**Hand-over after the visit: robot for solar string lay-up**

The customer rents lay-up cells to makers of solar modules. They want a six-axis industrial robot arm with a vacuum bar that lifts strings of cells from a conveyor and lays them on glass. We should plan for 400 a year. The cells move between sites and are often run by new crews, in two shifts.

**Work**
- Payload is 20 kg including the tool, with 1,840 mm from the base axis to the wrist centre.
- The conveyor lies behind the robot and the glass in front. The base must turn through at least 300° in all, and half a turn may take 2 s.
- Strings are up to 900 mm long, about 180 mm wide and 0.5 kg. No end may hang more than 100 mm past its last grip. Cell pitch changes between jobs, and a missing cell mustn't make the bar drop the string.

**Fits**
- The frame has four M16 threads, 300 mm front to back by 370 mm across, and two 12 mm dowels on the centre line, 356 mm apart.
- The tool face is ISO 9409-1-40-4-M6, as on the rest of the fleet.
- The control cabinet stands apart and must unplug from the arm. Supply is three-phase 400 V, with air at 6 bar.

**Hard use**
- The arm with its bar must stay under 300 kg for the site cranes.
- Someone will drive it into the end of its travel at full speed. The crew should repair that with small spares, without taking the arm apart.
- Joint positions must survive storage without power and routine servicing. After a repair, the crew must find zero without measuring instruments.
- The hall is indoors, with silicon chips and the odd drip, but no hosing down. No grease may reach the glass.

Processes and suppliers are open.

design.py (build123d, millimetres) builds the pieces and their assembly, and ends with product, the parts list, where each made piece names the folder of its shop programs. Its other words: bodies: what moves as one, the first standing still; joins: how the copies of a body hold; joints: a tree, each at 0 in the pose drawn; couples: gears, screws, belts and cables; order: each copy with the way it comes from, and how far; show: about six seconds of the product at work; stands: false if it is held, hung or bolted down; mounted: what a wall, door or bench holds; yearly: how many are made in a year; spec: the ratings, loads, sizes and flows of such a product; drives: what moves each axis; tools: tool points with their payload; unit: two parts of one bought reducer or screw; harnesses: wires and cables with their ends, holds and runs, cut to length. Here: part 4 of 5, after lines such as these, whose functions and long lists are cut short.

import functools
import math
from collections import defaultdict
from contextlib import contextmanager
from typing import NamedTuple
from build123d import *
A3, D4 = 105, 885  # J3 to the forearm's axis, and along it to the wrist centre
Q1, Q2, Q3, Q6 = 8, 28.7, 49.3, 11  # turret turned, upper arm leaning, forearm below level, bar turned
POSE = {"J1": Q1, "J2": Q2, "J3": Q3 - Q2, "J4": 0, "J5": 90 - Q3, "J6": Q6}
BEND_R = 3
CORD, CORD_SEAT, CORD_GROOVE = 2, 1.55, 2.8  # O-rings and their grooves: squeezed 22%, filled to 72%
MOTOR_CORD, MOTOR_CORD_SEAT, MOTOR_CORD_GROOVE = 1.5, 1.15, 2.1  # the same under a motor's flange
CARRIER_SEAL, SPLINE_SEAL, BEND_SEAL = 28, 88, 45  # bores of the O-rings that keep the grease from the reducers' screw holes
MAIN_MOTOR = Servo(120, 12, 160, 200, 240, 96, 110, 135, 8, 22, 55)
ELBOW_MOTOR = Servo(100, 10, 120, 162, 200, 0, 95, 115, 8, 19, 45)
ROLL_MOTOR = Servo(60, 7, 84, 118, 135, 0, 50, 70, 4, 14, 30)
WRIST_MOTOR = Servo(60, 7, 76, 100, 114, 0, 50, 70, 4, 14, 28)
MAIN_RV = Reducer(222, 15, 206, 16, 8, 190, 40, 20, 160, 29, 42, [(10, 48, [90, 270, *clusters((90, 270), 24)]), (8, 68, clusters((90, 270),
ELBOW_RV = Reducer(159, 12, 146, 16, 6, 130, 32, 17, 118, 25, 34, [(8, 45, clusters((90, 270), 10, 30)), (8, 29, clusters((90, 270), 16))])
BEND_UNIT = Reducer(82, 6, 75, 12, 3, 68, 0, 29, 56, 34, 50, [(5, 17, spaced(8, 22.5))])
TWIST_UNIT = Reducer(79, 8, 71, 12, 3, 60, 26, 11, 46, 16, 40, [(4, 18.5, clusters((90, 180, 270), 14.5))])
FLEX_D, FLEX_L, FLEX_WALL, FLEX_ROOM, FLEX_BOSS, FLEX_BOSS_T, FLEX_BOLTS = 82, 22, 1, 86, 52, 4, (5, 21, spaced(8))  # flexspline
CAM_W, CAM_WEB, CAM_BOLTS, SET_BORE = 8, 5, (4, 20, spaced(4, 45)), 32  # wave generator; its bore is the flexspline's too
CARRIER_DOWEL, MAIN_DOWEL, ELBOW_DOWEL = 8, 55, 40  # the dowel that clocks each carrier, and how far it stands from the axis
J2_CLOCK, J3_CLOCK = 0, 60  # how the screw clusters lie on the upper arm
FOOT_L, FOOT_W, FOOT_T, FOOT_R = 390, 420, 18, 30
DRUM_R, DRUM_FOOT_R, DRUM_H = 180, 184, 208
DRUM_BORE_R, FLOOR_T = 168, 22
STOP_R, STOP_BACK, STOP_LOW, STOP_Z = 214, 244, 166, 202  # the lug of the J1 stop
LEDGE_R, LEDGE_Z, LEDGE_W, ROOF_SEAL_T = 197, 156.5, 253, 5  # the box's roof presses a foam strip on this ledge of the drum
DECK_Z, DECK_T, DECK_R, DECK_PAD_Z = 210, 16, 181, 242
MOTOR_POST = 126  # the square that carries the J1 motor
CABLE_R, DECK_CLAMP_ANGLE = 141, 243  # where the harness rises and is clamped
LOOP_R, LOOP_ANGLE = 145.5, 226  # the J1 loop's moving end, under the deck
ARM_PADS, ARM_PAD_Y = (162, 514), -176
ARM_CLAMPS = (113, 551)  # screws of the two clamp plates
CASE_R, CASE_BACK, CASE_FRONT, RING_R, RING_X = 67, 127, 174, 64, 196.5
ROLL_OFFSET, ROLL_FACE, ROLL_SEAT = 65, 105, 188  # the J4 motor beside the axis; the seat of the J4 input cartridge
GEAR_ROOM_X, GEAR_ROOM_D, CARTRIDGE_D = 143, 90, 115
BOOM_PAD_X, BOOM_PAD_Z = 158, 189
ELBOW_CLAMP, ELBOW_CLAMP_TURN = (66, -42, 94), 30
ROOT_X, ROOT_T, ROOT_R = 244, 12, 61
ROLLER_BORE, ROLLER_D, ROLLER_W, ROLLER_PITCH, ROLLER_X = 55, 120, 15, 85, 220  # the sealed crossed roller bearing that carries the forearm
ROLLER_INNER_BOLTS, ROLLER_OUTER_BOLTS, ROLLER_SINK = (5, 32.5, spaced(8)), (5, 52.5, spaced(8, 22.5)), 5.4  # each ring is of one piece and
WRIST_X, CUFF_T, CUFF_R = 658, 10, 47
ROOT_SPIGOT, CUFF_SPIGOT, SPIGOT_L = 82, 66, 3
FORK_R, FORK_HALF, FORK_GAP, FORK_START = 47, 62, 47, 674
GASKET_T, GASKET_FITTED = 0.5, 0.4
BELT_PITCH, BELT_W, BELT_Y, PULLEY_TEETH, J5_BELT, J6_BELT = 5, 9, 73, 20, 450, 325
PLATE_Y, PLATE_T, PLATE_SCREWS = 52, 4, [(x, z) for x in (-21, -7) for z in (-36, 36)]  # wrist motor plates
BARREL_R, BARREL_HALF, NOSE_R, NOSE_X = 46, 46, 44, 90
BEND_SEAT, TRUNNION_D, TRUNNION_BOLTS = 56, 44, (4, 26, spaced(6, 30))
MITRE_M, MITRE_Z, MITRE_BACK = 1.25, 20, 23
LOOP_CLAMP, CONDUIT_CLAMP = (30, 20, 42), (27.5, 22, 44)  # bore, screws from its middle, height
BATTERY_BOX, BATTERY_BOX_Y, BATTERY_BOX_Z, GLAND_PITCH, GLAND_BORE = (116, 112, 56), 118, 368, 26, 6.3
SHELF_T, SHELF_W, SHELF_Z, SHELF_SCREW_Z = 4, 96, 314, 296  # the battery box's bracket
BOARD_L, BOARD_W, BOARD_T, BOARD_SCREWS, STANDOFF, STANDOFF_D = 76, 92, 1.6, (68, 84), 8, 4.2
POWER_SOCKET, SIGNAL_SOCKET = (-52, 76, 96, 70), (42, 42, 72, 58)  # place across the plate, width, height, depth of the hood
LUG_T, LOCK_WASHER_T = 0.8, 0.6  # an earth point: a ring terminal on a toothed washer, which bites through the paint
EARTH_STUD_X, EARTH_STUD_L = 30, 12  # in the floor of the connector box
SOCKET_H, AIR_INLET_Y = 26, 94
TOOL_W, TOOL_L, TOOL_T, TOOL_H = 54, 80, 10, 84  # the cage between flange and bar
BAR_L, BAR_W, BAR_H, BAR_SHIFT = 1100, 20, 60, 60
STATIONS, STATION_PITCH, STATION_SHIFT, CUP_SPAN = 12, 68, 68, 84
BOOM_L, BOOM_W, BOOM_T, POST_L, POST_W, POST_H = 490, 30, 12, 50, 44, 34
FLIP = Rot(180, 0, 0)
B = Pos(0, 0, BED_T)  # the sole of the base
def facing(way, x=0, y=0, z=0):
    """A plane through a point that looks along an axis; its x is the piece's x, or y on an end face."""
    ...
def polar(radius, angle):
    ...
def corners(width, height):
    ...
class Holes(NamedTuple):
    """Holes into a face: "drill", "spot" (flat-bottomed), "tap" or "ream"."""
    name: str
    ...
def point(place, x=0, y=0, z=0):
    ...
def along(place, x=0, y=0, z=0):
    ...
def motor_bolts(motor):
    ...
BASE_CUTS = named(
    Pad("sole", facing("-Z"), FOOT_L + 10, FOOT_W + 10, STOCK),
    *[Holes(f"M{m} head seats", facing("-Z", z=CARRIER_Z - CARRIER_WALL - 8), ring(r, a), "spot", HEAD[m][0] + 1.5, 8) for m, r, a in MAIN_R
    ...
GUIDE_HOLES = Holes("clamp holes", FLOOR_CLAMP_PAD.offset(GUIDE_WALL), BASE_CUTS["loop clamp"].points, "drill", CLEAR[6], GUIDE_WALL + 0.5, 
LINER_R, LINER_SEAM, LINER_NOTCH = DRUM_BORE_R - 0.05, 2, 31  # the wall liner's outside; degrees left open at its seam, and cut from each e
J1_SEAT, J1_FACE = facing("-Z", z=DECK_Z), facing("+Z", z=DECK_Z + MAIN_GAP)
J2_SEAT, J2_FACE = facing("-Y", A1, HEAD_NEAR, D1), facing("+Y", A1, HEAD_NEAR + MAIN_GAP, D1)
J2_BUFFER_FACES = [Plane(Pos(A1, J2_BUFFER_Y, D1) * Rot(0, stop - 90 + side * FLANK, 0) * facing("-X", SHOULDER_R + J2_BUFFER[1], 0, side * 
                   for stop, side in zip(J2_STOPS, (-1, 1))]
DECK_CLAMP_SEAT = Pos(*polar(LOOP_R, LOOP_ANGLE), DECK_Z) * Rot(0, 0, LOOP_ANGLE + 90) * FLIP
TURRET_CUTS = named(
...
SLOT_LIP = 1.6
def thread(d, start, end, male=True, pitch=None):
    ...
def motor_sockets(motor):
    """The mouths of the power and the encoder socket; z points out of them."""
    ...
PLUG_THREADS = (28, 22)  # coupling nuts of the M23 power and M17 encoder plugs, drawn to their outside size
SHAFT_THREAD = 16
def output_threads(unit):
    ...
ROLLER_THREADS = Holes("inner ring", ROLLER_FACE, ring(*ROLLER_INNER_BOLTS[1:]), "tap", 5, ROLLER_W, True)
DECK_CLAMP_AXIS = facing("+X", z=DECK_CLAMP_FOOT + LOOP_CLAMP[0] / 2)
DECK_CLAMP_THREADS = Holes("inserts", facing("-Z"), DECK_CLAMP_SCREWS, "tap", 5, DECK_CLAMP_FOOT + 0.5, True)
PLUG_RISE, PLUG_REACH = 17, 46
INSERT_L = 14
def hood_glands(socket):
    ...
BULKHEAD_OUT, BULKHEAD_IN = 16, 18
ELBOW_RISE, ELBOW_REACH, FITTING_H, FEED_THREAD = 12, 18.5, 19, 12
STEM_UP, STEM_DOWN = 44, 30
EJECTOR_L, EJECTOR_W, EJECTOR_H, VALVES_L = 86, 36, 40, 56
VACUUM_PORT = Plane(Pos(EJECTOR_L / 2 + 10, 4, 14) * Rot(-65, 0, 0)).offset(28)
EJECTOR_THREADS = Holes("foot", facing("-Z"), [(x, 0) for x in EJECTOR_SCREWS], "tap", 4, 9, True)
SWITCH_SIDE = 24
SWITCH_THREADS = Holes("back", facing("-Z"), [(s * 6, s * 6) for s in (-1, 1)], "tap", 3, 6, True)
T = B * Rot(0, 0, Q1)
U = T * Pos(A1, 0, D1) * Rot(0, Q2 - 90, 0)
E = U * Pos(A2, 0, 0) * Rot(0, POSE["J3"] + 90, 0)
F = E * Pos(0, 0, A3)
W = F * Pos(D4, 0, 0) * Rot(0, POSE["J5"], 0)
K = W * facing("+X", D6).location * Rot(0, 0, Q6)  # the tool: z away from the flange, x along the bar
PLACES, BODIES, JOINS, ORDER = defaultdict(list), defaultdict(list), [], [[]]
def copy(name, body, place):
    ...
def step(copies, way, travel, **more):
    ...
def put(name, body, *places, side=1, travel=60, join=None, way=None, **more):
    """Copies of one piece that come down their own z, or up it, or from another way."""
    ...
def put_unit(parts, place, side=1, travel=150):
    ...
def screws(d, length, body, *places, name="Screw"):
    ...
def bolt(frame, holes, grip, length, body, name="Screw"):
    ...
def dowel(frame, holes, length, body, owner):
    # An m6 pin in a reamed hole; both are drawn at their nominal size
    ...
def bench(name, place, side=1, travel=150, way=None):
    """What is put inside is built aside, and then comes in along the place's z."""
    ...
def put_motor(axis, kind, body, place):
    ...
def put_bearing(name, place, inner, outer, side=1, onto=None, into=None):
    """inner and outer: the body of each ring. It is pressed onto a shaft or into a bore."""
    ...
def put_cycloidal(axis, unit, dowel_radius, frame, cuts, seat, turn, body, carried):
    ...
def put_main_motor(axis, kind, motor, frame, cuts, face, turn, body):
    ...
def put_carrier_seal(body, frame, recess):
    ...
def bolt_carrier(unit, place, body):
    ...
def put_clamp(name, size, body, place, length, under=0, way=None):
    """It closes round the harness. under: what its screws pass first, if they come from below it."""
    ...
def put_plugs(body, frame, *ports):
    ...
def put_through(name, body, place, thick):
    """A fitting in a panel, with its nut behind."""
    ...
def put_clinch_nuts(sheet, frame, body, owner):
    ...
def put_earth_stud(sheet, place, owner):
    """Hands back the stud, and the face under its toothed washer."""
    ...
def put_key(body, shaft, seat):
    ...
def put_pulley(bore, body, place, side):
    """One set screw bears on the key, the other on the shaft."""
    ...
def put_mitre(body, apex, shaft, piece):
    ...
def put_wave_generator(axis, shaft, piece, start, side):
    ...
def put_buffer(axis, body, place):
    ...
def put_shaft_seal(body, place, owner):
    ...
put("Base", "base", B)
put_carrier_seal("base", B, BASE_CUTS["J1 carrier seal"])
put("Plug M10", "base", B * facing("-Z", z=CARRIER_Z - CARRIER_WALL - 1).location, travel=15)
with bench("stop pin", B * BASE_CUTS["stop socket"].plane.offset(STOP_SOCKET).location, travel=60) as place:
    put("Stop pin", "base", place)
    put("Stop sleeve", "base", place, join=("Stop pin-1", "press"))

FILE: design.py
put("Set screw M6x8", "base", B * BASE_CUTS["stop screw"].places(STOP_R + STOP.grooves[0][1] / 2 + 8 - STOP_BACK)[0], travel=30)
put("Floor liner", "base", B * Pos(0, 0, FLOOR_T), travel=200, join=("Base-1", "glue"))
put("Wall liner", "base", B * Rot(0, 0, 180 + LINER_SEAM / 2), travel=200, join=("Base-1", "glue"))
put("Guide tube", "base", B, travel=200)
put("Roof seal", "base", B * Pos(0, 0, LEDGE_Z), way=(-1, 0, 0), travel=120, join=("Base-1", "glue"))
with bench("turret", T, travel=250):
    put("Turret", "turret", T)
    J1_CARRIER = put_cycloidal("J1", MAIN_RV, MAIN_DOWEL, T, TURRET_CUTS, J1_SEAT, Q1, "turret", "base")
    J2_CARRIER = put_cycloidal("J2", MAIN_RV, MAIN_DOWEL, T, TURRET_CUTS, J2_SEAT, 90 - Q2 + J2_CLOCK, "turret", "upper arm")
    for face in J2_BUFFER_FACES:
        put_buffer("J2", "turret", T * face.location)
bolt_carrier(MAIN_RV, J1_CARRIER, "base")
with bench("bed", B, -1):
    put("Bed plate", "base", Location())
    put("Dowel 12x30", "base", *BED_CUTS["dowels"].places(-15), join=("Bed plate-1", "press"))
put("Washer M16", "base", *BED_CUTS["foot screws"].places(FOOT_T - 2), travel=250)
put("Screw M16x35", "base", *BED_CUTS["foot screws"].places(FOOT_T + 1), travel=250)
J1_MOTOR = put_main_motor("J1", "Main", MAIN_MOTOR, T, TURRET_CUTS, J1_FACE, 180, "turret")
J2_MOTOR = put_main_motor("J2", "Main", MAIN_MOTOR, T, TURRET_CUTS, J2_FACE, -90, "turret")
put_plugs("turret", T, *[TURRET_CUTS[port] for port in ("J1 grease", "J1 vent", "J2 grease", "J2 vent", "web plug")])
with bench("upper arm", J2_CARRIER):
    put("Upper arm", "upper arm", U)
    for axis in ("J2", "J3"):
        put_carrier_seal("upper arm", U, ARM_CUTS[f"{axis} carrier seal"])
    for face in J3_BUFFER_FACES:
        put_buffer("J3", "upper arm", U * face.location)
bolt_carrier(MAIN_RV, J2_CARRIER, "upper arm")

# ---------------------------------------------------------------- elbow and J4
ROLL = E * J4_AXIS.location
with bench("elbow", E * J3_FACE.location):
    put("Elbow housing", "elbow", E)
    J3_CARRIER = put_cycloidal("J3", ELBOW_RV, ELBOW_DOWEL, E, ELBOW_CUTS, J3_SEAT, POSE["J3"] + 90 + J3_CLOCK, "elbow", "upper arm")
    put_plugs("elbow", E, *[ELBOW_CUTS[port] for port in ("J3 grease", "J3 vent", "J4 fill", "J4 drain")])
    put("Lip seal", "elbow", ROLL * Pos(0, 0, GEAR_ROOM_X - 7), travel=100, join=("Elbow housing-1", "press"))  # its oversize is not drawn
    with bench("J4 cartridge", ROLL * Pos(0, 0, ROLL_SEAT)) as J4_UNIT:
        put("J4 cartridge", "elbow", ROLL)
        put(f"O-ring {GEAR_ROOM_D - 3}", "elbow", ROLL * Pos(0, 0, CARTRIDGE.grooves[0][2] + CORD_GROOVE / 2), side=0, in_place="opened")
        with bench("J4 shaft", ROLL, travel=60):
            put("J4 shaft", "J4 input", ROLL)
            put_bearing("6809", ROLL * Pos(0, 0, ROLL_BEARINGS[1]), "J4 input", "elbow", -1, onto="J4 shaft-1")
        put_bearing("6809", ROLL * Pos(0, 0, ROLL_BEARINGS[0]), "J4 input", "elbow", -1, onto="J4 shaft-1")
        put("J4 circlip", "J4 input", ROLL * Pos(0, 0, J4_SHAFT.grooves[0][2] + END_PLAY / 2), side=-1)
        put("J4 wheel", "J4 input", ROLL * Pos(0, 0, WHEEL_X), side=-1)
        bolt(ROLL, J4_SHAFT.cuts["wheel screws"], WHEEL_WEB, 12, "J4 input")
        put("J4 wave generator", "J4 input", ROLL)
        bolt(ROLL, J4_SHAFT.cuts["cam screws"], CAM_WEB, 10, "J4 input")
        put(f"Face seal {SPLINE_SEAL}", "elbow", ROLL * Pos(0, 0, SPLINE_X - MOTOR_CORD_SEAT / 2), travel=20)
    with bench("J4 output", ROLL):
        put("J4 hub", "forearm", ROLL)
        put("Cable tube", "forearm", ROLL, travel=120, join=("J4 hub-1", "press"))
        put_unit([("J4 reducer case", "elbow"), ("J4 reducer output", "forearm")], ROLL, -1)
        bolt(ROLL, HUB.cuts["flexspline screws"], FLEX_BOSS_T, 12, "forearm")
    with bench("bearing housing", ROLL, travel=60):
        put("Bearing housing", "elbow", ROLL)
        put("Hub lip seal", "elbow", ROLL * Pos(0, 0, HUB_SEAL_X), join=("Bearing housing-1", "press"))  # its oversize is not drawn
        put(f"Face seal {SPLINE_SEAL}", "elbow", ROLL * Pos(0, 0, SPLINE_FRONT + MOTOR_CORD_SEAT / 2), side=-1, travel=20)
    bolt(E, ELBOW_CUTS["J4 case screws"], ROLLER_X - HOUSING_SINK - ROLL_SEAT, 40, "elbow")
    put_bearing("5515", ROLLER := ROLL * Pos(0, 0, ROLLER_X), "forearm", "elbow")
    bolt(ROLL, BEARING_HOUSING.cuts["bearing screws"], ROLLER_W - ROLLER_SINK, 20, "elbow")
    put("Grease plug M4x4", "elbow", ROLL * BEARING_HOUSING.cuts["grease port"].places()[0], travel=15)
    with bench("forearm adapter", ROLL, travel=60):
        put("Forearm adapter", "forearm", ROLL)
        dowel(ROLL, ADAPTER.cuts["dowel"], 12, "forearm", "Forearm adapter-1")
    bolt(ROLLER, ROLLER_THREADS, ADAPTER_WEB, 20, "forearm")
    bolt(ROLL, HUB.cuts["adapter screws"], ADAPTER_WEB + SPIGOT_L, 20, "forearm")
    for way, x in (("-X", CASE_BACK), ("+X", TUBE_END_X)):
        put("Tube bush", "forearm", F * facing(way, x).location, travel=12, join=("Cable tube-1", "press"))
    with bench("J4 motor", E * J4_FACE.location * FLIP, -1, 70) as J4_MOTOR:
        put_motor("J4", "J4", "elbow", J4_MOTOR)
        put(f"Motor seal {ROLL_MOTOR.pilot}", "elbow", J4_MOTOR * Pos(0, 0, MOTOR_CORD_SEAT / 2), side=0, in_place="opened")
        put("J4 pinion", "J4 rotor", pinion := J4_MOTOR * Pos(0, 0, SHAFT_SHOULDER))
        put("Set screw M5x6", "J4 rotor", *[pinion * place for place in PINION.cuts["set screws"].places()], travel=25)
    bolt(E, ELBOW_CUTS["J4 motor screws"], ROLL_MOTOR.flange, 14, "elbow")
    J3_MOTOR = put_main_motor("J3", "J3", ELBOW_MOTOR, E, ELBOW_CUTS, J3_FACE, 0, "elbow")
bolt_carrier(ELBOW_RV, J3_CARRIER, "upper arm")
put("Forearm", "forearm", F, way=along(F, 1))
bolt(ROLL, ADAPTER.cuts["forearm screws"], ROOT_T, 20, "forearm")
put("Tie bracket", "forearm", F * TIE_SEAT.location * Rot(0, 0, 90))
bolt(F, FOREARM_CUTS["bracket screws"], TIE_BRACKET.thick, 8, "forearm")

# ---------------------------------------------------------------- what carries the harness
with bench("user bracket", E * USER_PAD.location, travel=20) as place:
    put("User bracket", "elbow", place)
    USER_PORTS = [put_through(name, "elbow", place * USER_BRACKET.place(1) * Pos(*at, USER_BRACKET.thick), USER_BRACKET.thick) for name, at in (("User socket", USER_SOCKET), ("Air bulkhead", USER_AIR))]
bolt(E, ELBOW_CUTS["user bracket"], USER_BRACKET.thick, 10, "elbow")
TRAY = T * facing("+Y", 0, BATTERY_BOX_Y, BATTERY_BOX_Z).location
SHELF = T * Pos(0, (MOTOR_POST / 2 + BATTERY_BOX_Y) / 2, SHELF_Z)
put("Battery bracket", "turret", SHELF, way=along(T, y=1))
bolt(T, TURRET_CUTS["battery bracket"], SHELF_T, 16, "turret")
with bench("battery box", TRAY):
    put("Battery box", "turret", TRAY)
    put("Standoff", "turret", *[TRAY * Pos(x, y) for x, y in corners(*BOARD_SCREWS)], side=-1, join=("Battery box-1", "press"))  # clinched
    put_clinch_nuts(BATTERY_TRAY, TRAY, "turret", "Battery box-1")
screws(4, 6, "turret", *[TRAY * Pos(x, y, HOOD_T) for x, y in TRAY_SCREWS])
GLAND_PLACES = [put_through("Gland M12", "turret", TRAY * BATTERY_TRAY.place(3) * Pos(*at) * FLIP, HOOD_T) for at in GLANDS]
put("Battery board", "turret", TRAY * Pos(0, 0, HOOD_T + STANDOFF))
screws(3, 6, "turret", *[TRAY * Pos(x, y, HOOD_T + STANDOFF + BOARD_T) for x, y in corners(*BOARD_SCREWS)])
PLUGS = {}
for axis, motor, place, frame, body, ways in (
        ("J1", MAIN_MOTOR, J1_MOTOR, T, "turret", ((0, 0, -1), (0, 1, -0.5))),
        ("J2", MAIN_MOTOR, J2_MOTOR, T, "turret", ((-1, 0, 0), (-1, 0, 0))),
        ("J3", ELBOW_MOTOR, J3_MOTOR, E, "elbow", ((0, 0, 1), (0, 0, 1)))):
    for kind, mouth, way in zip(("Power", "Encoder"), motor_sockets(motor), ways):
        mouth = place * mouth.location
        plug = Plane(mouth.position, along(frame, *way), along(mouth, z=1)).location
        PLUGS[axis, kind] = put(f"{kind} plug", body, plug, travel=14), plug
EARTHS = {}
for name, frame, cuts, body in (("base earth", B, BASE_CUTS, "base"), ("arm earth", U, ARM_CUTS, "upper arm")):
    put("Toothed lock washer", body, place := frame * cuts["earth"].plane.location, travel=15)
    EARTHS[name] = bolt(frame, cuts["earth"], LOCK_WASHER_T + LUG_T, 10, body), place
# Both clamps of the J1 loop go in by the window: one is screwed through it, the other from above the deck.
put("Deck clamp", "turret", T * DECK_CLAMP_SEAT, side=0, turn={"at": point(T), "axis": [0, 0, 1], "angle": 180 - LOOP_ANGLE - Q1}, path=[[0, 0, -100], [-DRUM_R, 0, 0]])
bolt(T * DECK_CLAMP_SEAT, DECK_CLAMP_THREADS, DECK_T - 1, 22, "turret")
put("Cable grommet", "turret", GROMMET := T * TURRET_CUTS["cable plate"].plane.location, side=0, in_place="opened")
for half in (GROMMET, GROMMET * Pos(0, 0, CABLE_PLATE.thick) * FLIP):
    put("Cable plate", "turret", half, way=along(half, y=1), travel=20)
bolt(T, TURRET_CUTS["cable plate"], CABLE_PLATE.thick, 12, "turret")
CLAMPS = {
    "under": (T * DECK_CLAMP_SEAT * Pos(DECK_CLAMP_AXIS.origin), "Deck clamp-1"),
    "grommet": (GROMMET * Pos(0, 0, CABLE_PLATE.thick / 2) * Rot(0, -90, 0), "Cable grommet-1"),
    "floor": put_clamp("Loop clamp", LOOP_CLAMP, "base", B * GUIDE_HOLES.plane.location * Rot(0, 0, -90), 55, way=(-1, 0, 0)),
    "turret": put_clamp("Conduit clamp", CONDUIT_CLAMP, "turret", T * Pos(*polar(150, DECK_CLAMP_ANGLE), DECK_PAD_Z) * Rot(0, 0, DECK_CLAMP_ANGLE + 90), 55),
}
for name, x, turn in zip(("shoulder", "arm"), ARM_CLAMPS, (180, 0)):
    with bench(f"{name} clamp", U * facing("-Y", x, ARM_PAD_Y).location * Rot(0, 0, turn), travel=70) as place:
        put("Clamp plate", "upper arm", place)
        under = place * CLAMP_PLATE.place(1) * Pos(CLAMP_X, 0) * FLIP
        CLAMPS[name] = put_clamp("Conduit clamp", CONDUIT_CLAMP, "upper arm", under, 55, CLAMP_PLATE.thick)
        put("Nut M5", "upper arm", *[under * Pos(0, s * CONDUIT_CLAMP[1], CONDUIT_CLAMP[2]) for s in (-1, 1)])
    bolt(U, ARM_CUTS[f"clamp screws {x}"], CLAMP_PLATE.thick, 12, "upper arm")
CLAMPS["elbow"] = put_clamp("Conduit clamp", CONDUIT_CLAMP, "elbow", E * Pos(*ELBOW_CLAMP) * Rot(0, 0, ELBOW_CLAMP_TURN + 90), 55)

# ---------------------------------------------------------------- wrist
BEND, TWIST = F * facing("+Y", D4).location, W * facing("+X").location * Rot(0, 0, 180 / MITRE_Z - POSE["J5"] % (360 / MITRE_Z))
J5_UNIT, CROSS, TRUNNION_PLACE = F * facing("-Y", D4, CAP_Y).location, F * facing("-Y", D4, -BARREL_HALF).location, W * facing("-Y", y=-BARREL_HALF).location
J5_OUTPUT, J6_OUTPUT = J5_UNIT * Rot(0, 0, -POSE["J5"]), W * NOSE_FACE.location * Rot(0, 0, Q6 + 90)

with bench("wrist", F * CUFF_FACE.location):
    put("Wrist housing", "forearm", F)
    dowel(F, FORK_CUTS["cuff dowel"], 12, "forearm", "Wrist housing-1")
    put_bearing("6812", F * FORK_CUTS["bearing seat"].plane.location, "wrist", "forearm", into="Wrist housing-1")
    with bench("wrist body", W, travel=120, way=along(F, 1)):
        put("Wrist body", "wrist", W)
        put("J5 pilot", "wrist", BEND, join=("Wrist body-1", "press"))
    put_plugs("wrist", W, *[BODY_CUTS[f"wrist {port}"] for port in ("grease", "drain", "vent")])
    with bench("J5 unit", BEND, travel=60):
        step([copy("J5 reducer case", "forearm", J5_UNIT), copy("J5 reducer output", "wrist", J5_OUTPUT)], None, 0)
        put(f"Face seal {BEND_SEAL}", "wrist", BEND * Pos(0, 0, BEND_OUT_Y + MOTOR_CORD_SEAT / 2), side=-1, travel=15)
        put(f"Face seal {BEND_UNIT.bore}", "forearm", BEND * Pos(0, 0, CAP_Y - MOTOR_CORD_SEAT / 2), travel=15)
    put("Screw M5x16", "wrist", *[J5_OUTPUT * place for place in output_threads(BEND_UNIT)[0].places(BEND_WALL)], travel=110)
    with bench("J5 input", BEND, travel=70):
        put("J5 shaft", "J5 input", BEND)
        put_bearing("6901", BEND * Pos(0, 0, BEND_BEARINGS[1]), "J5 input", "forearm", onto="J5 shaft-1")
        put_wave_generator("J5", BEND, J5_SHAFT, BEND_WAVE_Y, -1)
        put_bearing("6800", BEND * Pos(0, 0, BEND_BEARINGS[0]), "J5 input", "wrist", -1, onto="J5 shaft-1")
    with bench("J5 cap", BEND, travel=60):
        put("J5 cap", "forearm", BEND)
        put_shaft_seal("forearm", BEND * Pos(0, 0, CAP_SEAL_Y), "J5 cap-1")
        put_plugs("forearm", BEND, J5_CAP.cuts["vent"])
    bolt(F, FORK_CUTS["J5 case screws"], BEND_UNIT.thick + CAP_T, 16, "forearm")
    with bench("J6 input", TWIST, travel=100):
        put("J6 shaft", "J6 input", TWIST)
        for x, side in zip(TWIST_BEARINGS, (-1, 1)):
            put_bearing("6002", TWIST * Pos(0, 0, x), "J6 input", "wrist", side, onto="J6 shaft-1")
        put_mitre("J6 input", TWIST, TWIST, J6_SHAFT)
    put("J6 circlip", "wrist", TWIST * Pos(0, 0, TWIST_CLIP_X + END_PLAY / 2))
    put_wave_generator("J6", TWIST, J6_SHAFT, TWIST_WAVE_X, 1)
    with bench("J6 unit", W * NOSE_FACE.location) as J6_UNIT:
        step([copy("J6 reducer case", "wrist", J6_UNIT), copy("J6 reducer output", "flange", J6_OUTPUT)], None, 0)
        put(f"O-ring {TWIST_UNIT.body - 3}", "wrist", J6_UNIT * Pos(0, 0, -8), side=0, in_place="opened")
    bolt(W, BODY_CUTS["J6 case screws"], TWIST_UNIT.thick, 16, "wrist")
    with bench("trunnion", TRUNNION_PLACE):
        put("Trunnion", "wrist", TRUNNION_PLACE)
        put(f"O-ring {TRUNNION_D - 3}", "wrist", TRUNNION_PLACE * Pos(0, 0, -8), side=0, in_place="opened")
        with bench("cross shaft", CROSS, -1, 80):
            put("Cross shaft", "cross shaft", CROSS)
            for z, side in zip(CROSS_BEARINGS, (-1, 1)):
                put_bearing("6901", CROSS * Pos(0, 0, z), "cross shaft", "wrist", side, onto="Cross shaft-1")
        put("Circlip", "wrist", TRUNNION_PLACE * Pos(0, 0, TRUNNION.grooves[0][2] + END_PLAY / 2), side=-1)
        put_shaft_seal("wrist", TRUNNION_PLACE * Pos(0, 0, TRUNNION_SEAL_Z), "Trunnion-1")
        put_mitre("cross shaft", CROSS * Pos(0, 0, -BARREL_HALF), CROSS, CROSS_SHAFT)
    bolt(W, BODY_CUTS["trunnion screws"], 16, 25, "wrist")
for side in (-1, 1):  # the cuff's screws are laid into its pockets from the side
    heads = [F * place for place in FORK_CUTS["cuff screws"].places(CUFF_T) if side * place.position.Y > 0]
    put("Screw M5x18", "forearm", *heads, side=0, path=[point(Rotation(F.orientation), *move) for move in ((-22, 0), (0, side * 120))])
WRIST_MOTORS = {}  # they go in once their leads have been drawn into the empty bay
for axis, way, x, shaft, frame, piece in (("J5", "+Y", J5_MOTOR_X, "J5 input", BEND, J5_SHAFT), ("J6", "-Y", J6_MOTOR_X, "cross shaft", CROSS, CROSS_SHAFT)):
    with bench(f"{axis} motor", F * facing(way, x).offset(PLATE_Y).location) as WRIST_MOTORS[axis]:
        motor = WRIST_MOTORS[axis]
        rotor = motor * Rot(0, 0, (D4 - x) % BELT_PITCH / BELT_PITCH * 360 / PULLEY_TEETH)
        step([copy(f"Wrist motor{part}", "forearm", motor) for part in ("", " brake", " encoder")] + [copy("Wrist motor rotor", f"{axis} rotor", rotor)], None, 0)
        put("Motor plate", "forearm", motor)
        screws(4, 12, "forearm", *[motor * FLIP * Pos(u, v, WRIST_MOTOR.flange) for u, v in motor_bolts(WRIST_MOTOR)])
        put_pulley(14, f"{axis} rotor", rotor * Pos(0, 0, BELT_Y - PLATE_Y) * FLIP, -1)
    put_key(shaft, frame, piece.cuts["pulley key"])
    put_pulley(12, shaft, driven := F * facing(way, D4).offset(BELT_Y).location, 1)
    put(f"{axis} belt", "forearm", driven * Rot(0, 0, 180), side=0, in_place="wound")  # it goes on together with the driven pulley
    bolt(F, FORK_CUTS[f"{way} plate screws"], PLATE_T, 12, "forearm")

# ---------------------------------------------------------------- connector box and covers
with bench("box hood", B, way=(-1, 0, 0)):
    put("Box hood", "base", HOOD_PLACE)
    put_clinch_nuts(HOOD, HOOD_PLACE, "base", "Box hood-1")
    EARTHS["hood earth"] = put_earth_stud(HOOD, HOOD_PLACE * Pos(*HOOD_STUD), "Box hood-1")
for k in range(2):
    bolt(B, BASE_CUTS[f"box screws {k}"], HOOD_T, 8, "base")
SOCKET_PLACES = {kind: REAR_PLACE * Pos(SOCKET_X, socket[0]) * FLIP for kind, socket in (("Power", POWER_SOCKET), ("Signal", SIGNAL_SOCKET))}
with bench("connector plate", B, way=(-1, 0, 0)):
    put("Connector plate", "base", REAR_PLACE)
    put_clinch_nuts(REAR_PLATE, REAR_PLACE, "base", "Connector plate-1")
    EARTHS["plate earth"] = put_earth_stud(REAR_PLATE, REAR_PLACE * REAR_PLATE.place(1) * Pos(EARTH_STUD_X, 0), "Connector plate-1")
    put("Box gasket", "base", REAR_PLACE * Pos(0, 0, REAR_T), way=(1, 0, 0), travel=120)
    for (kind, place), socket in zip(SOCKET_PLACES.items(), (POWER_SOCKET, SIGNAL_SOCKET)):
        put_unit([(f"{kind} socket", "base"), (f"{kind} insert", "base")], place, travel=30)
        put("Screw M4x10", "base", *[place * Pos(x, y, 4) for x, y in socket_screws(socket)])
    AIR_INLET = put_through("Air bulkhead", "base", REAR_PLACE * Pos(SOCKET_X, AIR_INLET_Y) * FLIP, REAR_T)
screws(4, 10, "base", *LIP_SCREWS, name="Cover screw")
for (kind, place), socket in zip(SOCKET_PLACES.items(), (POWER_SOCKET, SIGNAL_SOCKET)):
    put(f"{kind} hood", "base", place * Pos(0, 0, SOCKET_H), join=(f"{kind} socket-1", "clamp"))  # latched by the socket's two levers
    for x, y, d in hood_glands(socket):
        put(f"Gland M{d}", "base", place * Pos(x, y, SOCKET_H + socket[3]))
LID = TRAY * Pos(0, 0, BATTERY_BOX[2] + HOOD_T)
put("Battery lid", "turret", LID * FLIP, side=-1, travel=70)
screws(4, 8, "turret", *[LID * Pos(x, y) for x, y, _ in BATTERY_LID.base.holes])
for way in ("+Y", "-Y"):
    put("Cover gasket", "forearm", rim := F * facing(way).offset(FORK_HALF).location)
    put("Wrist cover", "forearm", rim * Pos(0, 0, GASKET_FITTED))
    screws(3, 16, "forearm", *[rim * Pos(x, y, GASKET_FITTED + COVER_SEAT) for x, y in COVER_POINTS], name="Cover screw")

# ---------------------------------------------------------------- boom and vacuum bar
POST = E * Pos(BOOM_PAD_X, 0, BOOM_PAD_Z)
BOOM = POST * Pos(0, 0, POST_H)
EJECTOR = BOOM * Pos(EJECTOR_X, 0, BOOM_T)
TAB = BOOM * BOOM_CUTS["tab screws"].plane.location * Pos(12, 0)
SWITCH = TAB * SWITCH_TAB.place(1) * Pos(SWITCH_X, 0) * FLIP
put("Boom post", "elbow", POST)
with bench("boom", BOOM):
    put("Boom", "elbow", BOOM)
    put_unit([("Vacuum ejector", "elbow"), ("Ejector valves", "elbow")], EJECTOR)
    bolt(EJECTOR, EJECTOR_THREADS, BOOM_T, 18, "elbow")
    put("Switch tab", "elbow", TAB)
    bolt(BOOM, BOOM_CUTS["tab screws"], SWITCH_TAB.thick, 12, "elbow")
    put("Vacuum switch", "elbow", SWITCH)
    bolt(SWITCH, SWITCH_THREADS, SWITCH_TAB.thick, 8, "elbow")
bolt(E, ELBOW_CUTS["boom screws"], POST_H + BOOM_T, 60, "elbow")
put("Hose guide", "elbow", POST * BOOM_POST.cuts["guide screws"].plane.location)
bolt(POST, BOOM_POST.cuts["guide screws"], HOSE_GUIDE.thick, 12, "elbow")
FLANGE = J6_OUTPUT * Pos(0, 0, TWIST_UNIT.out_z)
put("Tool flange", "flange", FLANGE)
bolt(J6_OUTPUT, output_threads(TWIST_UNIT)[0], FLANGE_T - 5, 16, "flange")
dowel(FLANGE, TOOL_FLANGE.cuts["tool dowel"], 12, "flange", "Tool flange-1")
put("Tool plate", "flange", K * Pos(0, 0, TOOL_T) * FLIP, side=-1)
bolt(FLANGE, TOOL_FLANGE.cuts["tool screws"], TOOL_T, 16, "flange")
CUP_HOSES = []
with bench("vacuum bar", K * Pos(0, 0, TOOL_H)) as BAR:
    put("Vacuum bar", "flange", BAR)
    for way in ("+X", "-X"):
        put("Bar plug M10", "flange", BAR * BAR_CUTS[f"{way} plug"].places()[0])
    put("Push-in fitting", "flange", FEED := BAR * BAR_CUTS["feed port"].places()[0])
    for way, side in (("+Y", 1), ("-Y", -1)):
        elbows = [BAR * place * Rot(0, 0, 90 * side) for place in BAR_CUTS[f"{way} ports"].places()]
        put("Push-in elbow", "flange", *elbows)
        CUP_HOSES += zip(elbows, [BAR * Pos(x, side * CUP_SPAN / 2, BAR_H - STRIP_GROOVE_H) * FLIP for x in STATION_X])
    put("Hammer nut", "flange", *[BAR * Pos(x, 0, BAR_H - SLOT_LIP) for x in STATION_X], way=along(BAR, 1), travel=BAR_L)  # the strips slide to the pitch of the cells
    put("Cup strip", "flange", *[BAR * Pos(x, 0, BAR_H - STRIP_GROOVE_H) for x in STATION_X])
    screws(5, 8, "flange", *[strip * Pos(0, 0, CUP_STRIP.thick) for strip in PLACES["Cup strip"]], name="Strip screw")
    put("Cup stem", "flange", *[stem for _, stem in CUP_HOSES])
    put("Thin nut M10", "flange", *[stem * FLIP * Pos(0, 0, CUP_STRIP.thick) for _, stem in CUP_HOSES], travel=35)
    for _, stem in CUP_HOSES:
        put_unit([("Suction fitting", "flange"), ("Suction cup", "flange")], stem * Pos(0, 0, -STEM_DOWN), -1, 40)
    put("Hammer nut", "flange", *[BAR * Pos(x, y, SLOT_LIP) * FLIP for x, y in BAR_SCREWS], way=along(BAR, -1), travel=BAR_L)
    with bench("cage", BAR * Pos(0, 0, -TOOL_T), -1, 40) as bar_plate:
        put("Bar plate", "flange", bar_plate)
        for k, way in enumerate(CAGE_FACES, 1):
            with bench(f"cheek {k}", bar_plate, -1, 20):
                cheek = put("Tool cheek", "flange", place := K * facing(way, z=CHEEK_H / 2).offset(CAGE_L / 2).location * Rot(0, 0, 180 * k))
                dowel(place, TOOL_CHEEK.cuts["foot dowel"], 16, "flange", cheek)
            bolt(place, TOOL_CHEEK.cuts["foot screws"], TOOL_T + SADDLE_DEPTH, 30, "flange", "Cage screw")
    screws(5, 16, "flange", *[bar_plate * Pos(x, y) * FLIP for x, y in BAR_SCREWS])
for holes, pins in zip(CAGE_ENDS, CAGE_DOWELS):
    dowel(K, pins, 16, "flange", "Tool plate-1")
    bolt(K, holes, TOOL_T, 18, "flange", "Cage screw")

# ================================================================ wiring
# The cabinet holds the servo stages, the 24 V supply and the two-channel stop circuit, which cuts the stages and drops the brakes.
# Rail                       source                   load                                      way
# 3 x 400 V, six stages      cabinet, power socket    J1 6.5 A (9 peak), J2 6.5 A (20),         U, V, W and earth to each motor
#                                                     J3 3.5 A (11), J4 to J6 1.5 A (4.5)
# 24 V, six brake outputs    cabinet, power socket    J1 to J3 0.8 A, J4 to J6 0.3 A            a pair to each motor
# 5 V and RS-485, six inputs cabinet, signal socket   0.15 A an encoder                         a screened cable to each motor
# 3.6 V backup               battery board            0.03 mA an encoder                        a screened pair to each motor
# 24 V, two outputs, 1 input cabinet, signal socket   valves 0.1 A each, vacuum switch 0.04 A   user socket at the elbow, then along the boom
# earth                      cabinet, power socket    socket plate, hood, base, arm, motors     turret, elbow and forearm by their motors' bare flanges
# air, 6 bar                 inlet beside the sockets ejector                                   6 mm hose, by the same way
PHASES = {"J1": ("AWG16 PTFE 600 V", 6.5), "J2": ("AWG16 PTFE 600 V", 6.5), "J3": ("AWG18 PTFE 600 V", 3.5), **{axis: ("AWG20 PTFE 600 V", 1.5) for axis in ("J4", "J5", "J6")}}
# A motor's power socket: its kind, and the pins of U, V, W, earth, brake + and brake -. The earth contact leads and is one with the shell of the round ones.
M23_POWER, M12_POWER, WRIST_POWER = ("M23 6", (1, 2, 6, 3, 4, 5)), ("M12 power 6", (1, 2, 3, 6, 4, 5)), ("Micro-Fit 2x3", (1, 2, 3, 4, 5, 6))
POWER_PLUGS = {"J1": M23_POWER, "J2": M23_POWER, "J3": M23_POWER, "J4": M12_POWER, "J5": WRIST_POWER, "J6": WRIST_POWER}
USER_CORES = [("+24V", "brown", 0.04), ("VAC_ON", "white", 0.1), ("0V", "blue", 0.24), ("VAC_OK", "black", 0.01), ("BLOW_OFF", "grey", 0.1)]


def end(on, by, place, at, out, row=None, **more):
    return {"on": on, "by": by, "at": point(place, *at), "out": along(place, *out), **({"row": along(place, *row)} if row else {}), **more}


def hold(place, at=(0, 0, 0), way=(1, 0, 0), **more):
    return {**more, "at": point(place, *at), "along": along(place, *way)}


def lead(place, *points):
    return [point(place, *p) for p in points]


def run(cover, *via):
    return {"via": list(via), "cover": cover}


def hose(d, start, stop):
    return {"kind": f"blue PU hose {d} mm", "d": d, "from": start, "to": stop}


def arm_harness():
    ends, wires, cables = {}, [], []
    for kind, poles, amps in (("Power", 48, 16), ("Signal", 42, 10)):
        ends[kind] = end(f"{kind} socket-1", f"heavy-duty {poles}", SOCKET_PLACES[kind], (0, 0, -INSERT_L), (0, 0, -1), drawn=f"{kind} insert-1", amps=amps)
    ends["inlet"] = end("Air bulkhead-2", "fitting", AIR_INLET, (0, 0, -BULKHEAD_IN), (0, 0, -1))
    ends["outlet"] = end("Air bulkhead-1", "fitting", USER_PORTS[1], (0, 0, -BULKHEAD_IN), (0, 0, -1))
    ends["user"] = end("User socket-1", "M12 5", USER_PORTS[0], (0, 0, -BULKHEAD_IN), (0, 0, -1))
    for (axis, kind), (plug, place) in PLUGS.items():
        motor = {"J1": "Main motor {}-1", "J2": "Main motor {}-2", "J3": "J3 motor {}-1"}[axis].format("brake" if kind == "Power" else "encoder")
        ends[f"{axis} {kind.lower()}"] = end(motor, POWER_PLUGS[axis][0] if kind == "Power" else "M17 7", place, (PLUG_REACH, 0, PLUG_RISE), (0, 0, 1), drawn=plug, exit=along(place, 1))
    for axis, size, place, part in (
            ("J4", ROLL_MOTOR, J4_MOTOR, "J4 motor-1"),
            ("J5", WRIST_MOTOR, WRIST_MOTORS["J5"], "Wrist motor encoder-1"),
            ("J6", WRIST_MOTOR, WRIST_MOTORS["J6"], "Wrist motor encoder-2")):
        for kind, by, mouth in zip(("power", "encoder"), (POWER_PLUGS[axis][0], "M12 8" if axis == "J4" else "Micro-Fit 2x4"), motor_sockets(size)):
            ends[f"{axis} {kind}"] = end(part, by, place * mouth.location, (0, 0, 0), (0, 0, 1), (1, 0, 0), keyed="by the length of its lead")
    for name, way, size, pin in (("base earth", (-1, 0, 0), "2.5 mm2", "PE"), ("plate earth", (1, 0, 0), "2.5 mm2", 38),
                                 ("hood earth", (0, -1, 0), "2.5 mm2", 39), ("arm earth", (1, 1, 0), "1.5 mm2 flex", 37)):
        ends[name] = end(EARTHS[name][0], "ring M5", EARTHS[name][1], (0, 0, LOCK_WASHER_T), way, (0, 0, 1))
        wires.append(["PE", f"Power.{pin}", f"{name}.1", f"{size} green-yellow", 0])
    for k, (axis, (size, amps)) in enumerate(PHASES.items()):
        brake, gauge = (0.8, "AWG22") if k < 3 else (0.3, "AWG24")
        leads = [("U", f"{size} brown", amps), ("V", f"{size} black", amps), ("W", f"{size} grey", amps), ("PE", f"{size} green-yellow", 0),
                 ("BRAKE+", f"{gauge} PTFE 600 V red", brake), ("BRAKE-", f"{gauge} PTFE 600 V blue", brake)]
        wires += [[f"{axis}_{net}", f"Power.{6 * k + n + 1}", f"{axis} power.{POWER_PLUGS[axis][1][n]}", wire, load] for n, (net, wire, load) in enumerate(leads)]
        cores = [("5V", "red", 0.15), ("0V", "black", 0.15), ("DATA+", "blue", 0.02), ("DATA-", "white", 0.02)]
        cables.append({"kind": "4x0.25 screened robot cable", "d": 4.4, "from": "Signal", "to": f"{axis} encoder",
                       "cores": [[f"{axis}_{net}", str(4 * k + pin), str(pin), colour, load] for pin, (net, colour, load) in enumerate(cores, 1)] + [[f"{axis}_SCREEN", str(25 + k), "7", "screen", 0]]})
        cables.append({"kind": "2x0.14 screened robot cable", "d": 3, "from": f"backup{k // 2}", "to": f"{axis} encoder",  # its screen joins the other at the encoder's plug
                       "cores": [[net, str(2 * (k % 2) + pin), str(4 + pin), colour, 0.001] for pin, net, colour in ((1, "VBAT", "orange"), (2, "GND", "black"))]})
    cables.append({"kind": "5x0.25 robot cable", "d": 4.8, "from": "Signal", "to": "user", "cores": [[net, str(30 + pin), str(pin), colour, load] for pin, (net, colour, load) in enumerate(USER_CORES, 1)]})
    cables.append(hose(6, "inlet", "outlet"))
    ends |= {f"backup{k}": {"board": "Battery board-1", "ref": f"J{k + 1}", "fitted_in_place": True, "keyed": "all three are alike"} for k in range(3)}
    holds = {
        **{name: hold(place, by=clamp, after=clamp) for name, (place, clamp) in CLAMPS.items()},
        "box": hold(B, (-172, 12, 62), (4, -3, -0.3)),
        "deck": hold(GROMMET, (0, 0, 24), (0, 0, 1)),
        "J1": hold(T, (-118, 0, 385), (1, 0, 5)),
        "cells": hold(T, (-130, 120, 345), (0, 2, 1)),
        "tie": hold(SHELF, (0, 0, -6), tie="Battery bracket-1"),
        "J2": hold(T, (76, 182, 312), (1, 4, 2)),
        "hollow": hold(U, (165, -132, 0)),
        "neck": hold(CLAMPS["elbow"][0], (26, 0, 0)),
        "J4": hold(E, (-40, 118, 100), (1, 1, 0)),
        "wrist": hold(F * TIE_SEAT.location, (0, 0, -BEND_R - TIE_X), (0, 0, 1), tie="Tie bracket-1"),
        **{f"gland{k}": hold(place, (0, 0, 7), (0, 0, 1), by=f"Gland M12-{k + 1}") for k, place in enumerate(GLAND_PLACES)},
    }
    rolling = [(*polar(150, angle), z) for angle, z in ((240, 44), (275, 42), (315, 42), (347, 42), (367, 64), (375, 116), (367, 168), (347, 190), (310, 190), (270, 189))]
    runs = [
        run("sleeve", "Power", 135, "box"), ["Signal", 130, "box"], ["inlet", 150, "box"], run("sleeve", "box", 84, "floor"),
        ["base earth", 165, *lead(B, (-205, -45, 125), (-212, 0, 76)), "box"], ["plate earth", 135, "box"], ["hood earth", 190, *lead(B, (-214, 55, 140), (-212, 55, 80)), "box"],
        # The J1 loop is a rolling U in polyurethane robot conduit.
        run("conduit 22", "floor", 895, *lead(B, *rolling), "under"), run("sleeve", "under", 134, *lead(T, (-136, -44, 196)), "grommet", 22.5, "deck"),
        run("sleeve", "deck", 130, "J1"), run("sleeve", "J1", 80, "J1 power"), run("sleeve", "J1", 195, *lead(T, (-104, 70, 470)), "J1 encoder"),
        run("brown sleeve", "deck", 230, *lead(T, (-132, 36, 310), (-84, 86, 306)), "tie", 135, "J2"), run("brown sleeve", "J2", 130, "J2 power"), run("sleeve", "J2", 160, "J2 encoder"),
        run("sleeve", "deck", 160, "cells"), *[run("sleeve", "cells", length, f"gland{k}") for k, length in enumerate((80, 80, 95))], *[[f"gland{k}", 40, f"backup{k}"] for k in range(3)],
        run("grey sleeve", "deck", 195, *lead(T, (-144, -48, 304), (-124, -98, 276)), "turret"),
        run("light grey conduit 20", "turret", 520, *lead(T, (27, -170, 265), (82, -185, 281), (122, -190, 323), (167, -180, 402)), "shoulder"),
        run("grey sleeve", "shoulder", 124, "hollow", 465, *lead(U, (460, -135, 0)), "arm"), ["hollow", 120, "arm earth"],
        run("light grey conduit 20", "arm", 390, *lead(E, (12, -150, -58), (45, -160, -5), (98, -155, 69), (94, -90, 121)), "elbow"),
        run("sleeve", "elbow", 26, "neck"),
        run("sleeve", "neck", 215, *lead(E, (10, 14, 124), (-48, 42, 116), (-58, 84, 106)), "J4"),
        run("sleeve", "J4", 66, "J4 power"), run("sleeve", "J4", 72, "J4 encoder"), ["J4", 95, "user"], ["J4", 140, "outlet"],
        run("sleeve", "J4", 165, "J3 power"), run("sleeve", "J4", 190, "J3 encoder"),
        run("sleeve", "neck", 655, *lead(E, (50, 8, 126), (76, 22, 124), (104, 8, 110), (135, 0, A3), (245, 0, A3), (420, 0, A3)), "wrist"),
        run("sleeve", "wrist", 142, *lead(F, (672, -6, -24), (683, -22, -36), (684, -56, -35), (692, -73, -31)), "J5 power"),
        ["wrist", 132, *lead(F, (675, 4, -26), (690, -12, -36), (691, -44, -36), (695, -61, -33)), "J5 encoder"],
        run("sleeve", "wrist", 205, *lead(F, (688, 4, 36), (730, 8, 36), (746, 26, 36), (747, 58, 35), (755, 74, 31)), "J6 power"),
        ["wrist", 198, *lead(F, (688, -4, 36), (734, -2, 36), (753, 20, 36), (753, 46, 36), (758, 62, 34)), "J6 encoder"],
    ]
    return {"name": "Arm", "after": "Encoder plug-3", "ends": ends, "holds": holds, "runs": runs, "wires": wires, "cables": cables}


def boom_harness():
    """Air and signals from the elbow to the ejector."""
    valves = EJECTOR_L / 2 + VALVES_L
    ends = {
        "air": end("Air bulkhead-1", "fitting", USER_PORTS[1], (0, 0, BULKHEAD_OUT), (0, 0, 1)),
        "plug": end("User socket-1", "M12 5", USER_PORTS[0], (0, 0, BULKHEAD_OUT), (0, 0, 1)),
        "ejector": end("Vacuum ejector-1", "fitting", EJECTOR, (-EJECTOR_L / 2 - 10, 0, 14), (-1, 0, 0)),
        "valves": end("Vacuum ejector-1", "mould", EJECTOR, (-EJECTOR_L / 2, 8, 30), (-1, 0, 0)),
    }
    holds = {"post": hold(BOOM, (120, 0, BOOM_T + 5), tie="Boom-1"), "boom": hold(BOOM, (230, 0, BOOM_T + 5), tie="Boom-1")}
    runs = [["air", 275, "post"], ["plug", 275, "post"], ["post", 111, "boom"], ["boom", 95, "ejector"], ["boom", 108, "valves"]]
    signals = {"kind": "5x0.25 cable", "d": 4.8, "from": "plug", "to": "valves", "cores": [[net, str(pin), str(pin), colour, load] for pin, (net, colour, load) in enumerate(USER_CORES, 1)]}
    return {"name": "Boom", "ends": ends, "holds": holds, "runs": runs, "cables": [hose(6, "air", "ejector"), signals]}


def switch_lead():
    """The vacuum switch's own lead, plugged into the ejector's junction block."""
    ends = {
        "switch": end("Vacuum switch-1", "lead", SWITCH, (0, SWITCH_SIDE / 2, 12), (0, 1, 0)),
        "block": end("Vacuum ejector-1", "M8 3", EJECTOR, (-20, EJECTOR_W / 2, 14), (0, 1, 0)),
    }
    cores = [[net, pin, pin, colour, 0.04] for net, pin, colour in (("+24V", "1", "brown"), ("0V", "3", "blue"), ("VAC_OK", "4", "black"))]  # M8, 3 poles, IEC 61076-2-104
    return {"name": "Switch lead", "ends": ends, "runs": [["switch", 195, "block"]], "cables": [{"kind": "3x0.14 cable", "d": 3.2, "from": "switch", "to": "block", "cores": cores}]}


def single_hose(name, d, start, stop, *way, **more):
    """start and stop: the copy, its place, the port and the way out of it."""
    return {"name": name, "ends": {"a": end(start[0], "fitting", *start[1:]), "b": end(stop[0], "fitting", *stop[1:])}, "runs": [["a", *way, "b"]], "cables": [hose(d, "a", "b")], **more}


HARNESSES = [
    arm_harness(),
    boom_harness(),
    switch_lead(),
    single_hose("Gauge hose", 4, ("Ejector valves-1", EJECTOR, (EJECTOR_L / 2 + VALVES_L + 6, 0, 11), (1, 0, 0)), ("Vacuum switch-1", SWITCH, (0, 0, SWITCH_SIDE), (0, 0, 1)), 100),
    single_hose("Tool hose", 6, ("Ejector valves-1", EJECTOR * VACUUM_PORT.location, (0, 0, 0), (0, 0, 1)), ("Push-in fitting-1", FEED, (0, 0, FITTING_H), (0, 0, 1)),
                920, *lead(W, (-340, 140, -20), (-200, 290, 30), (-10, 240, 30))),
    *[single_hose(f"Cup hose {k}", 4, (f"Push-in elbow-{k}", elbow, (ELBOW_REACH, 0, ELBOW_RISE), (1, 0, 0)), (f"Cup stem-{k}", stem, (0, 0, STEM_UP), (0, 0, 1)), 130, after=f"Suction cup-{k}")
      for k, (elbow, stem) in enumerate(CUP_HOSES, 1)],
]

# ================================================================ the product
ORANGE, BLACK, DARK = "#ff9f0a paint", "black paint", "#33383f paint"
SUCTION_CUP = "bellows suction cup 15 mm, 1.5 folds, silicone, M5 male with 0.5 mm restrictor, 6 N"
EJECTOR_UNIT = "vacuum ejector 40 l/min with supply and release valves, 24 V 2 W"


def threads_of(cuts):
    return [one for cut in cuts if isinstance(cut, Holes) for one in cut.threads()]


def stud_thread(stud):
    d, tip, _ = stud.outside[0]
    return thread(d, stud.grooves[0][2], tip)


def made(name, material, finish, cuts=(), threads=()):
    return {name: {"folder": name.lower().replace(" ", "_"), "material": material, "finish": finish, "threads": [*threads_of(cuts), *threads]}}


def bought(name, what, material, finish, grams, threads=(), **more):
    return {name: {"bought": what, "material": material, "finish": finish, "grams": grams, "threads": list(threads), **more}}


def servo(kind, motor, rating, grams):
    what = f"AC servo motor {rating}, {motor.side} flange, with 24 V spring brake and 17-bit absolute encoder"
    large = motor.side >= 100
    power, signal = ([thread(d, point(mouth.location), point(mouth.location, z=-12), pitch=1.5)] * large for d, mouth in zip(PLUG_THREADS, motor_sockets(motor)))
    return (bought(f"{kind} motor", what, "aluminium", BLACK, grams[0])
            | bought(f"{kind} motor rotor", what, "steel", "bright steel", grams[1], [thread(6, motor.shaft_l, motor.shaft_l - SHAFT_THREAD, False)] * large)
            | bought(f"{kind} motor brake", what, "steel", BLACK, grams[2], power)
            | bought(f"{kind} motor encoder", what, "aluminium", BLACK, grams[3], signal))


def cycloidal(axis, unit, rating, grams):
    what = f"two-stage cycloidal reducer with main bearings, {rating}"
    return (bought(f"{axis} reducer case", what, "alloy steel", ORANGE, grams[0])
            | bought(f"{axis} reducer carrier", what, "alloy steel", "grey steel", grams[1], threads_of(output_threads(unit)))
            | bought(f"{axis} input gear", what, "hardened alloy steel", "bright steel", grams[2]))


def strain_wave(axis, unit, rating, grams):
    what = f"strain wave reducer with crossed roller bearing, {rating}"
    return (bought(f"{axis} reducer case", what, "alloy steel", "blackened steel", grams[0])
            | bought(f"{axis} reducer output", what, "bearing steel", "blackened steel", grams[1], threads_of(output_threads(unit)))
            | bought(f"{axis} wave generator", what, "alloy steel", "bright steel", grams[2]))


def heavy_duty(kind, socket, poles, grams):
    what = f"heavy-duty connector, bulkhead housing with levers and insert, {poles}"
    glands = [thread(d, (x, y, socket[3]), (x, y, socket[3] - 11), False, 1.5) for x, y, d in hood_glands(socket)]
    return (bought(f"{kind} socket", what, "aluminium", "#8d949b paint", grams[0]) | bought(f"{kind} insert", what, "PC", "grey plastic", grams[1])
            | bought(f"{kind} hood", f"heavy-duty connector hood for clip levers, {poles}", "aluminium", "#7c848d paint", grams[2], glands))


STANDARDS = {("Screw ", "Cover screw ", "Strip screw ", "Cage screw "): "ISO4762 {}", ("Set screw ", "Grease plug "): "ISO4026 {}", "Dowel ": "ISO2338 {}", "O-ring ": f"ORING {{}}x{CORD}",
             ("Motor seal ", "Face seal "): f"ORING {{}}x{MOTOR_CORD}", "Nut ": "ISO4032 {}", "Clinch nut ": "CLINCH {}", "Washer ": "ISO7089 {}", "Thin nut ": "ISO4035 {}x1.5",
             ("Plug ", "Bar plug "): "ISO4026 {}x10"}
PIECES = {name: {"bought": form.format(name.split()[-1])} for name in PLACES for start, form in STANDARDS.items() if name.startswith(start)}
for name in ("Plug M10", "Grease plug M4x4", "Cover screw M3x16", "Cover screw M4x10", *[f"Screw {size}" for size in ("M10x40", "M8x35", "M8x30", "M6x22", "M6x20", "M5x18", "M5x8")]):  # sprayed with the castings
    PIECES[name]["finish"] = ORANGE
for name in ("Screw M16x35", "Screw M5x12", "Screw M5x55", "Cage screw M5x18", "Cage screw M5x30"):
    PIECES[name]["finish"] = "zinc steel"
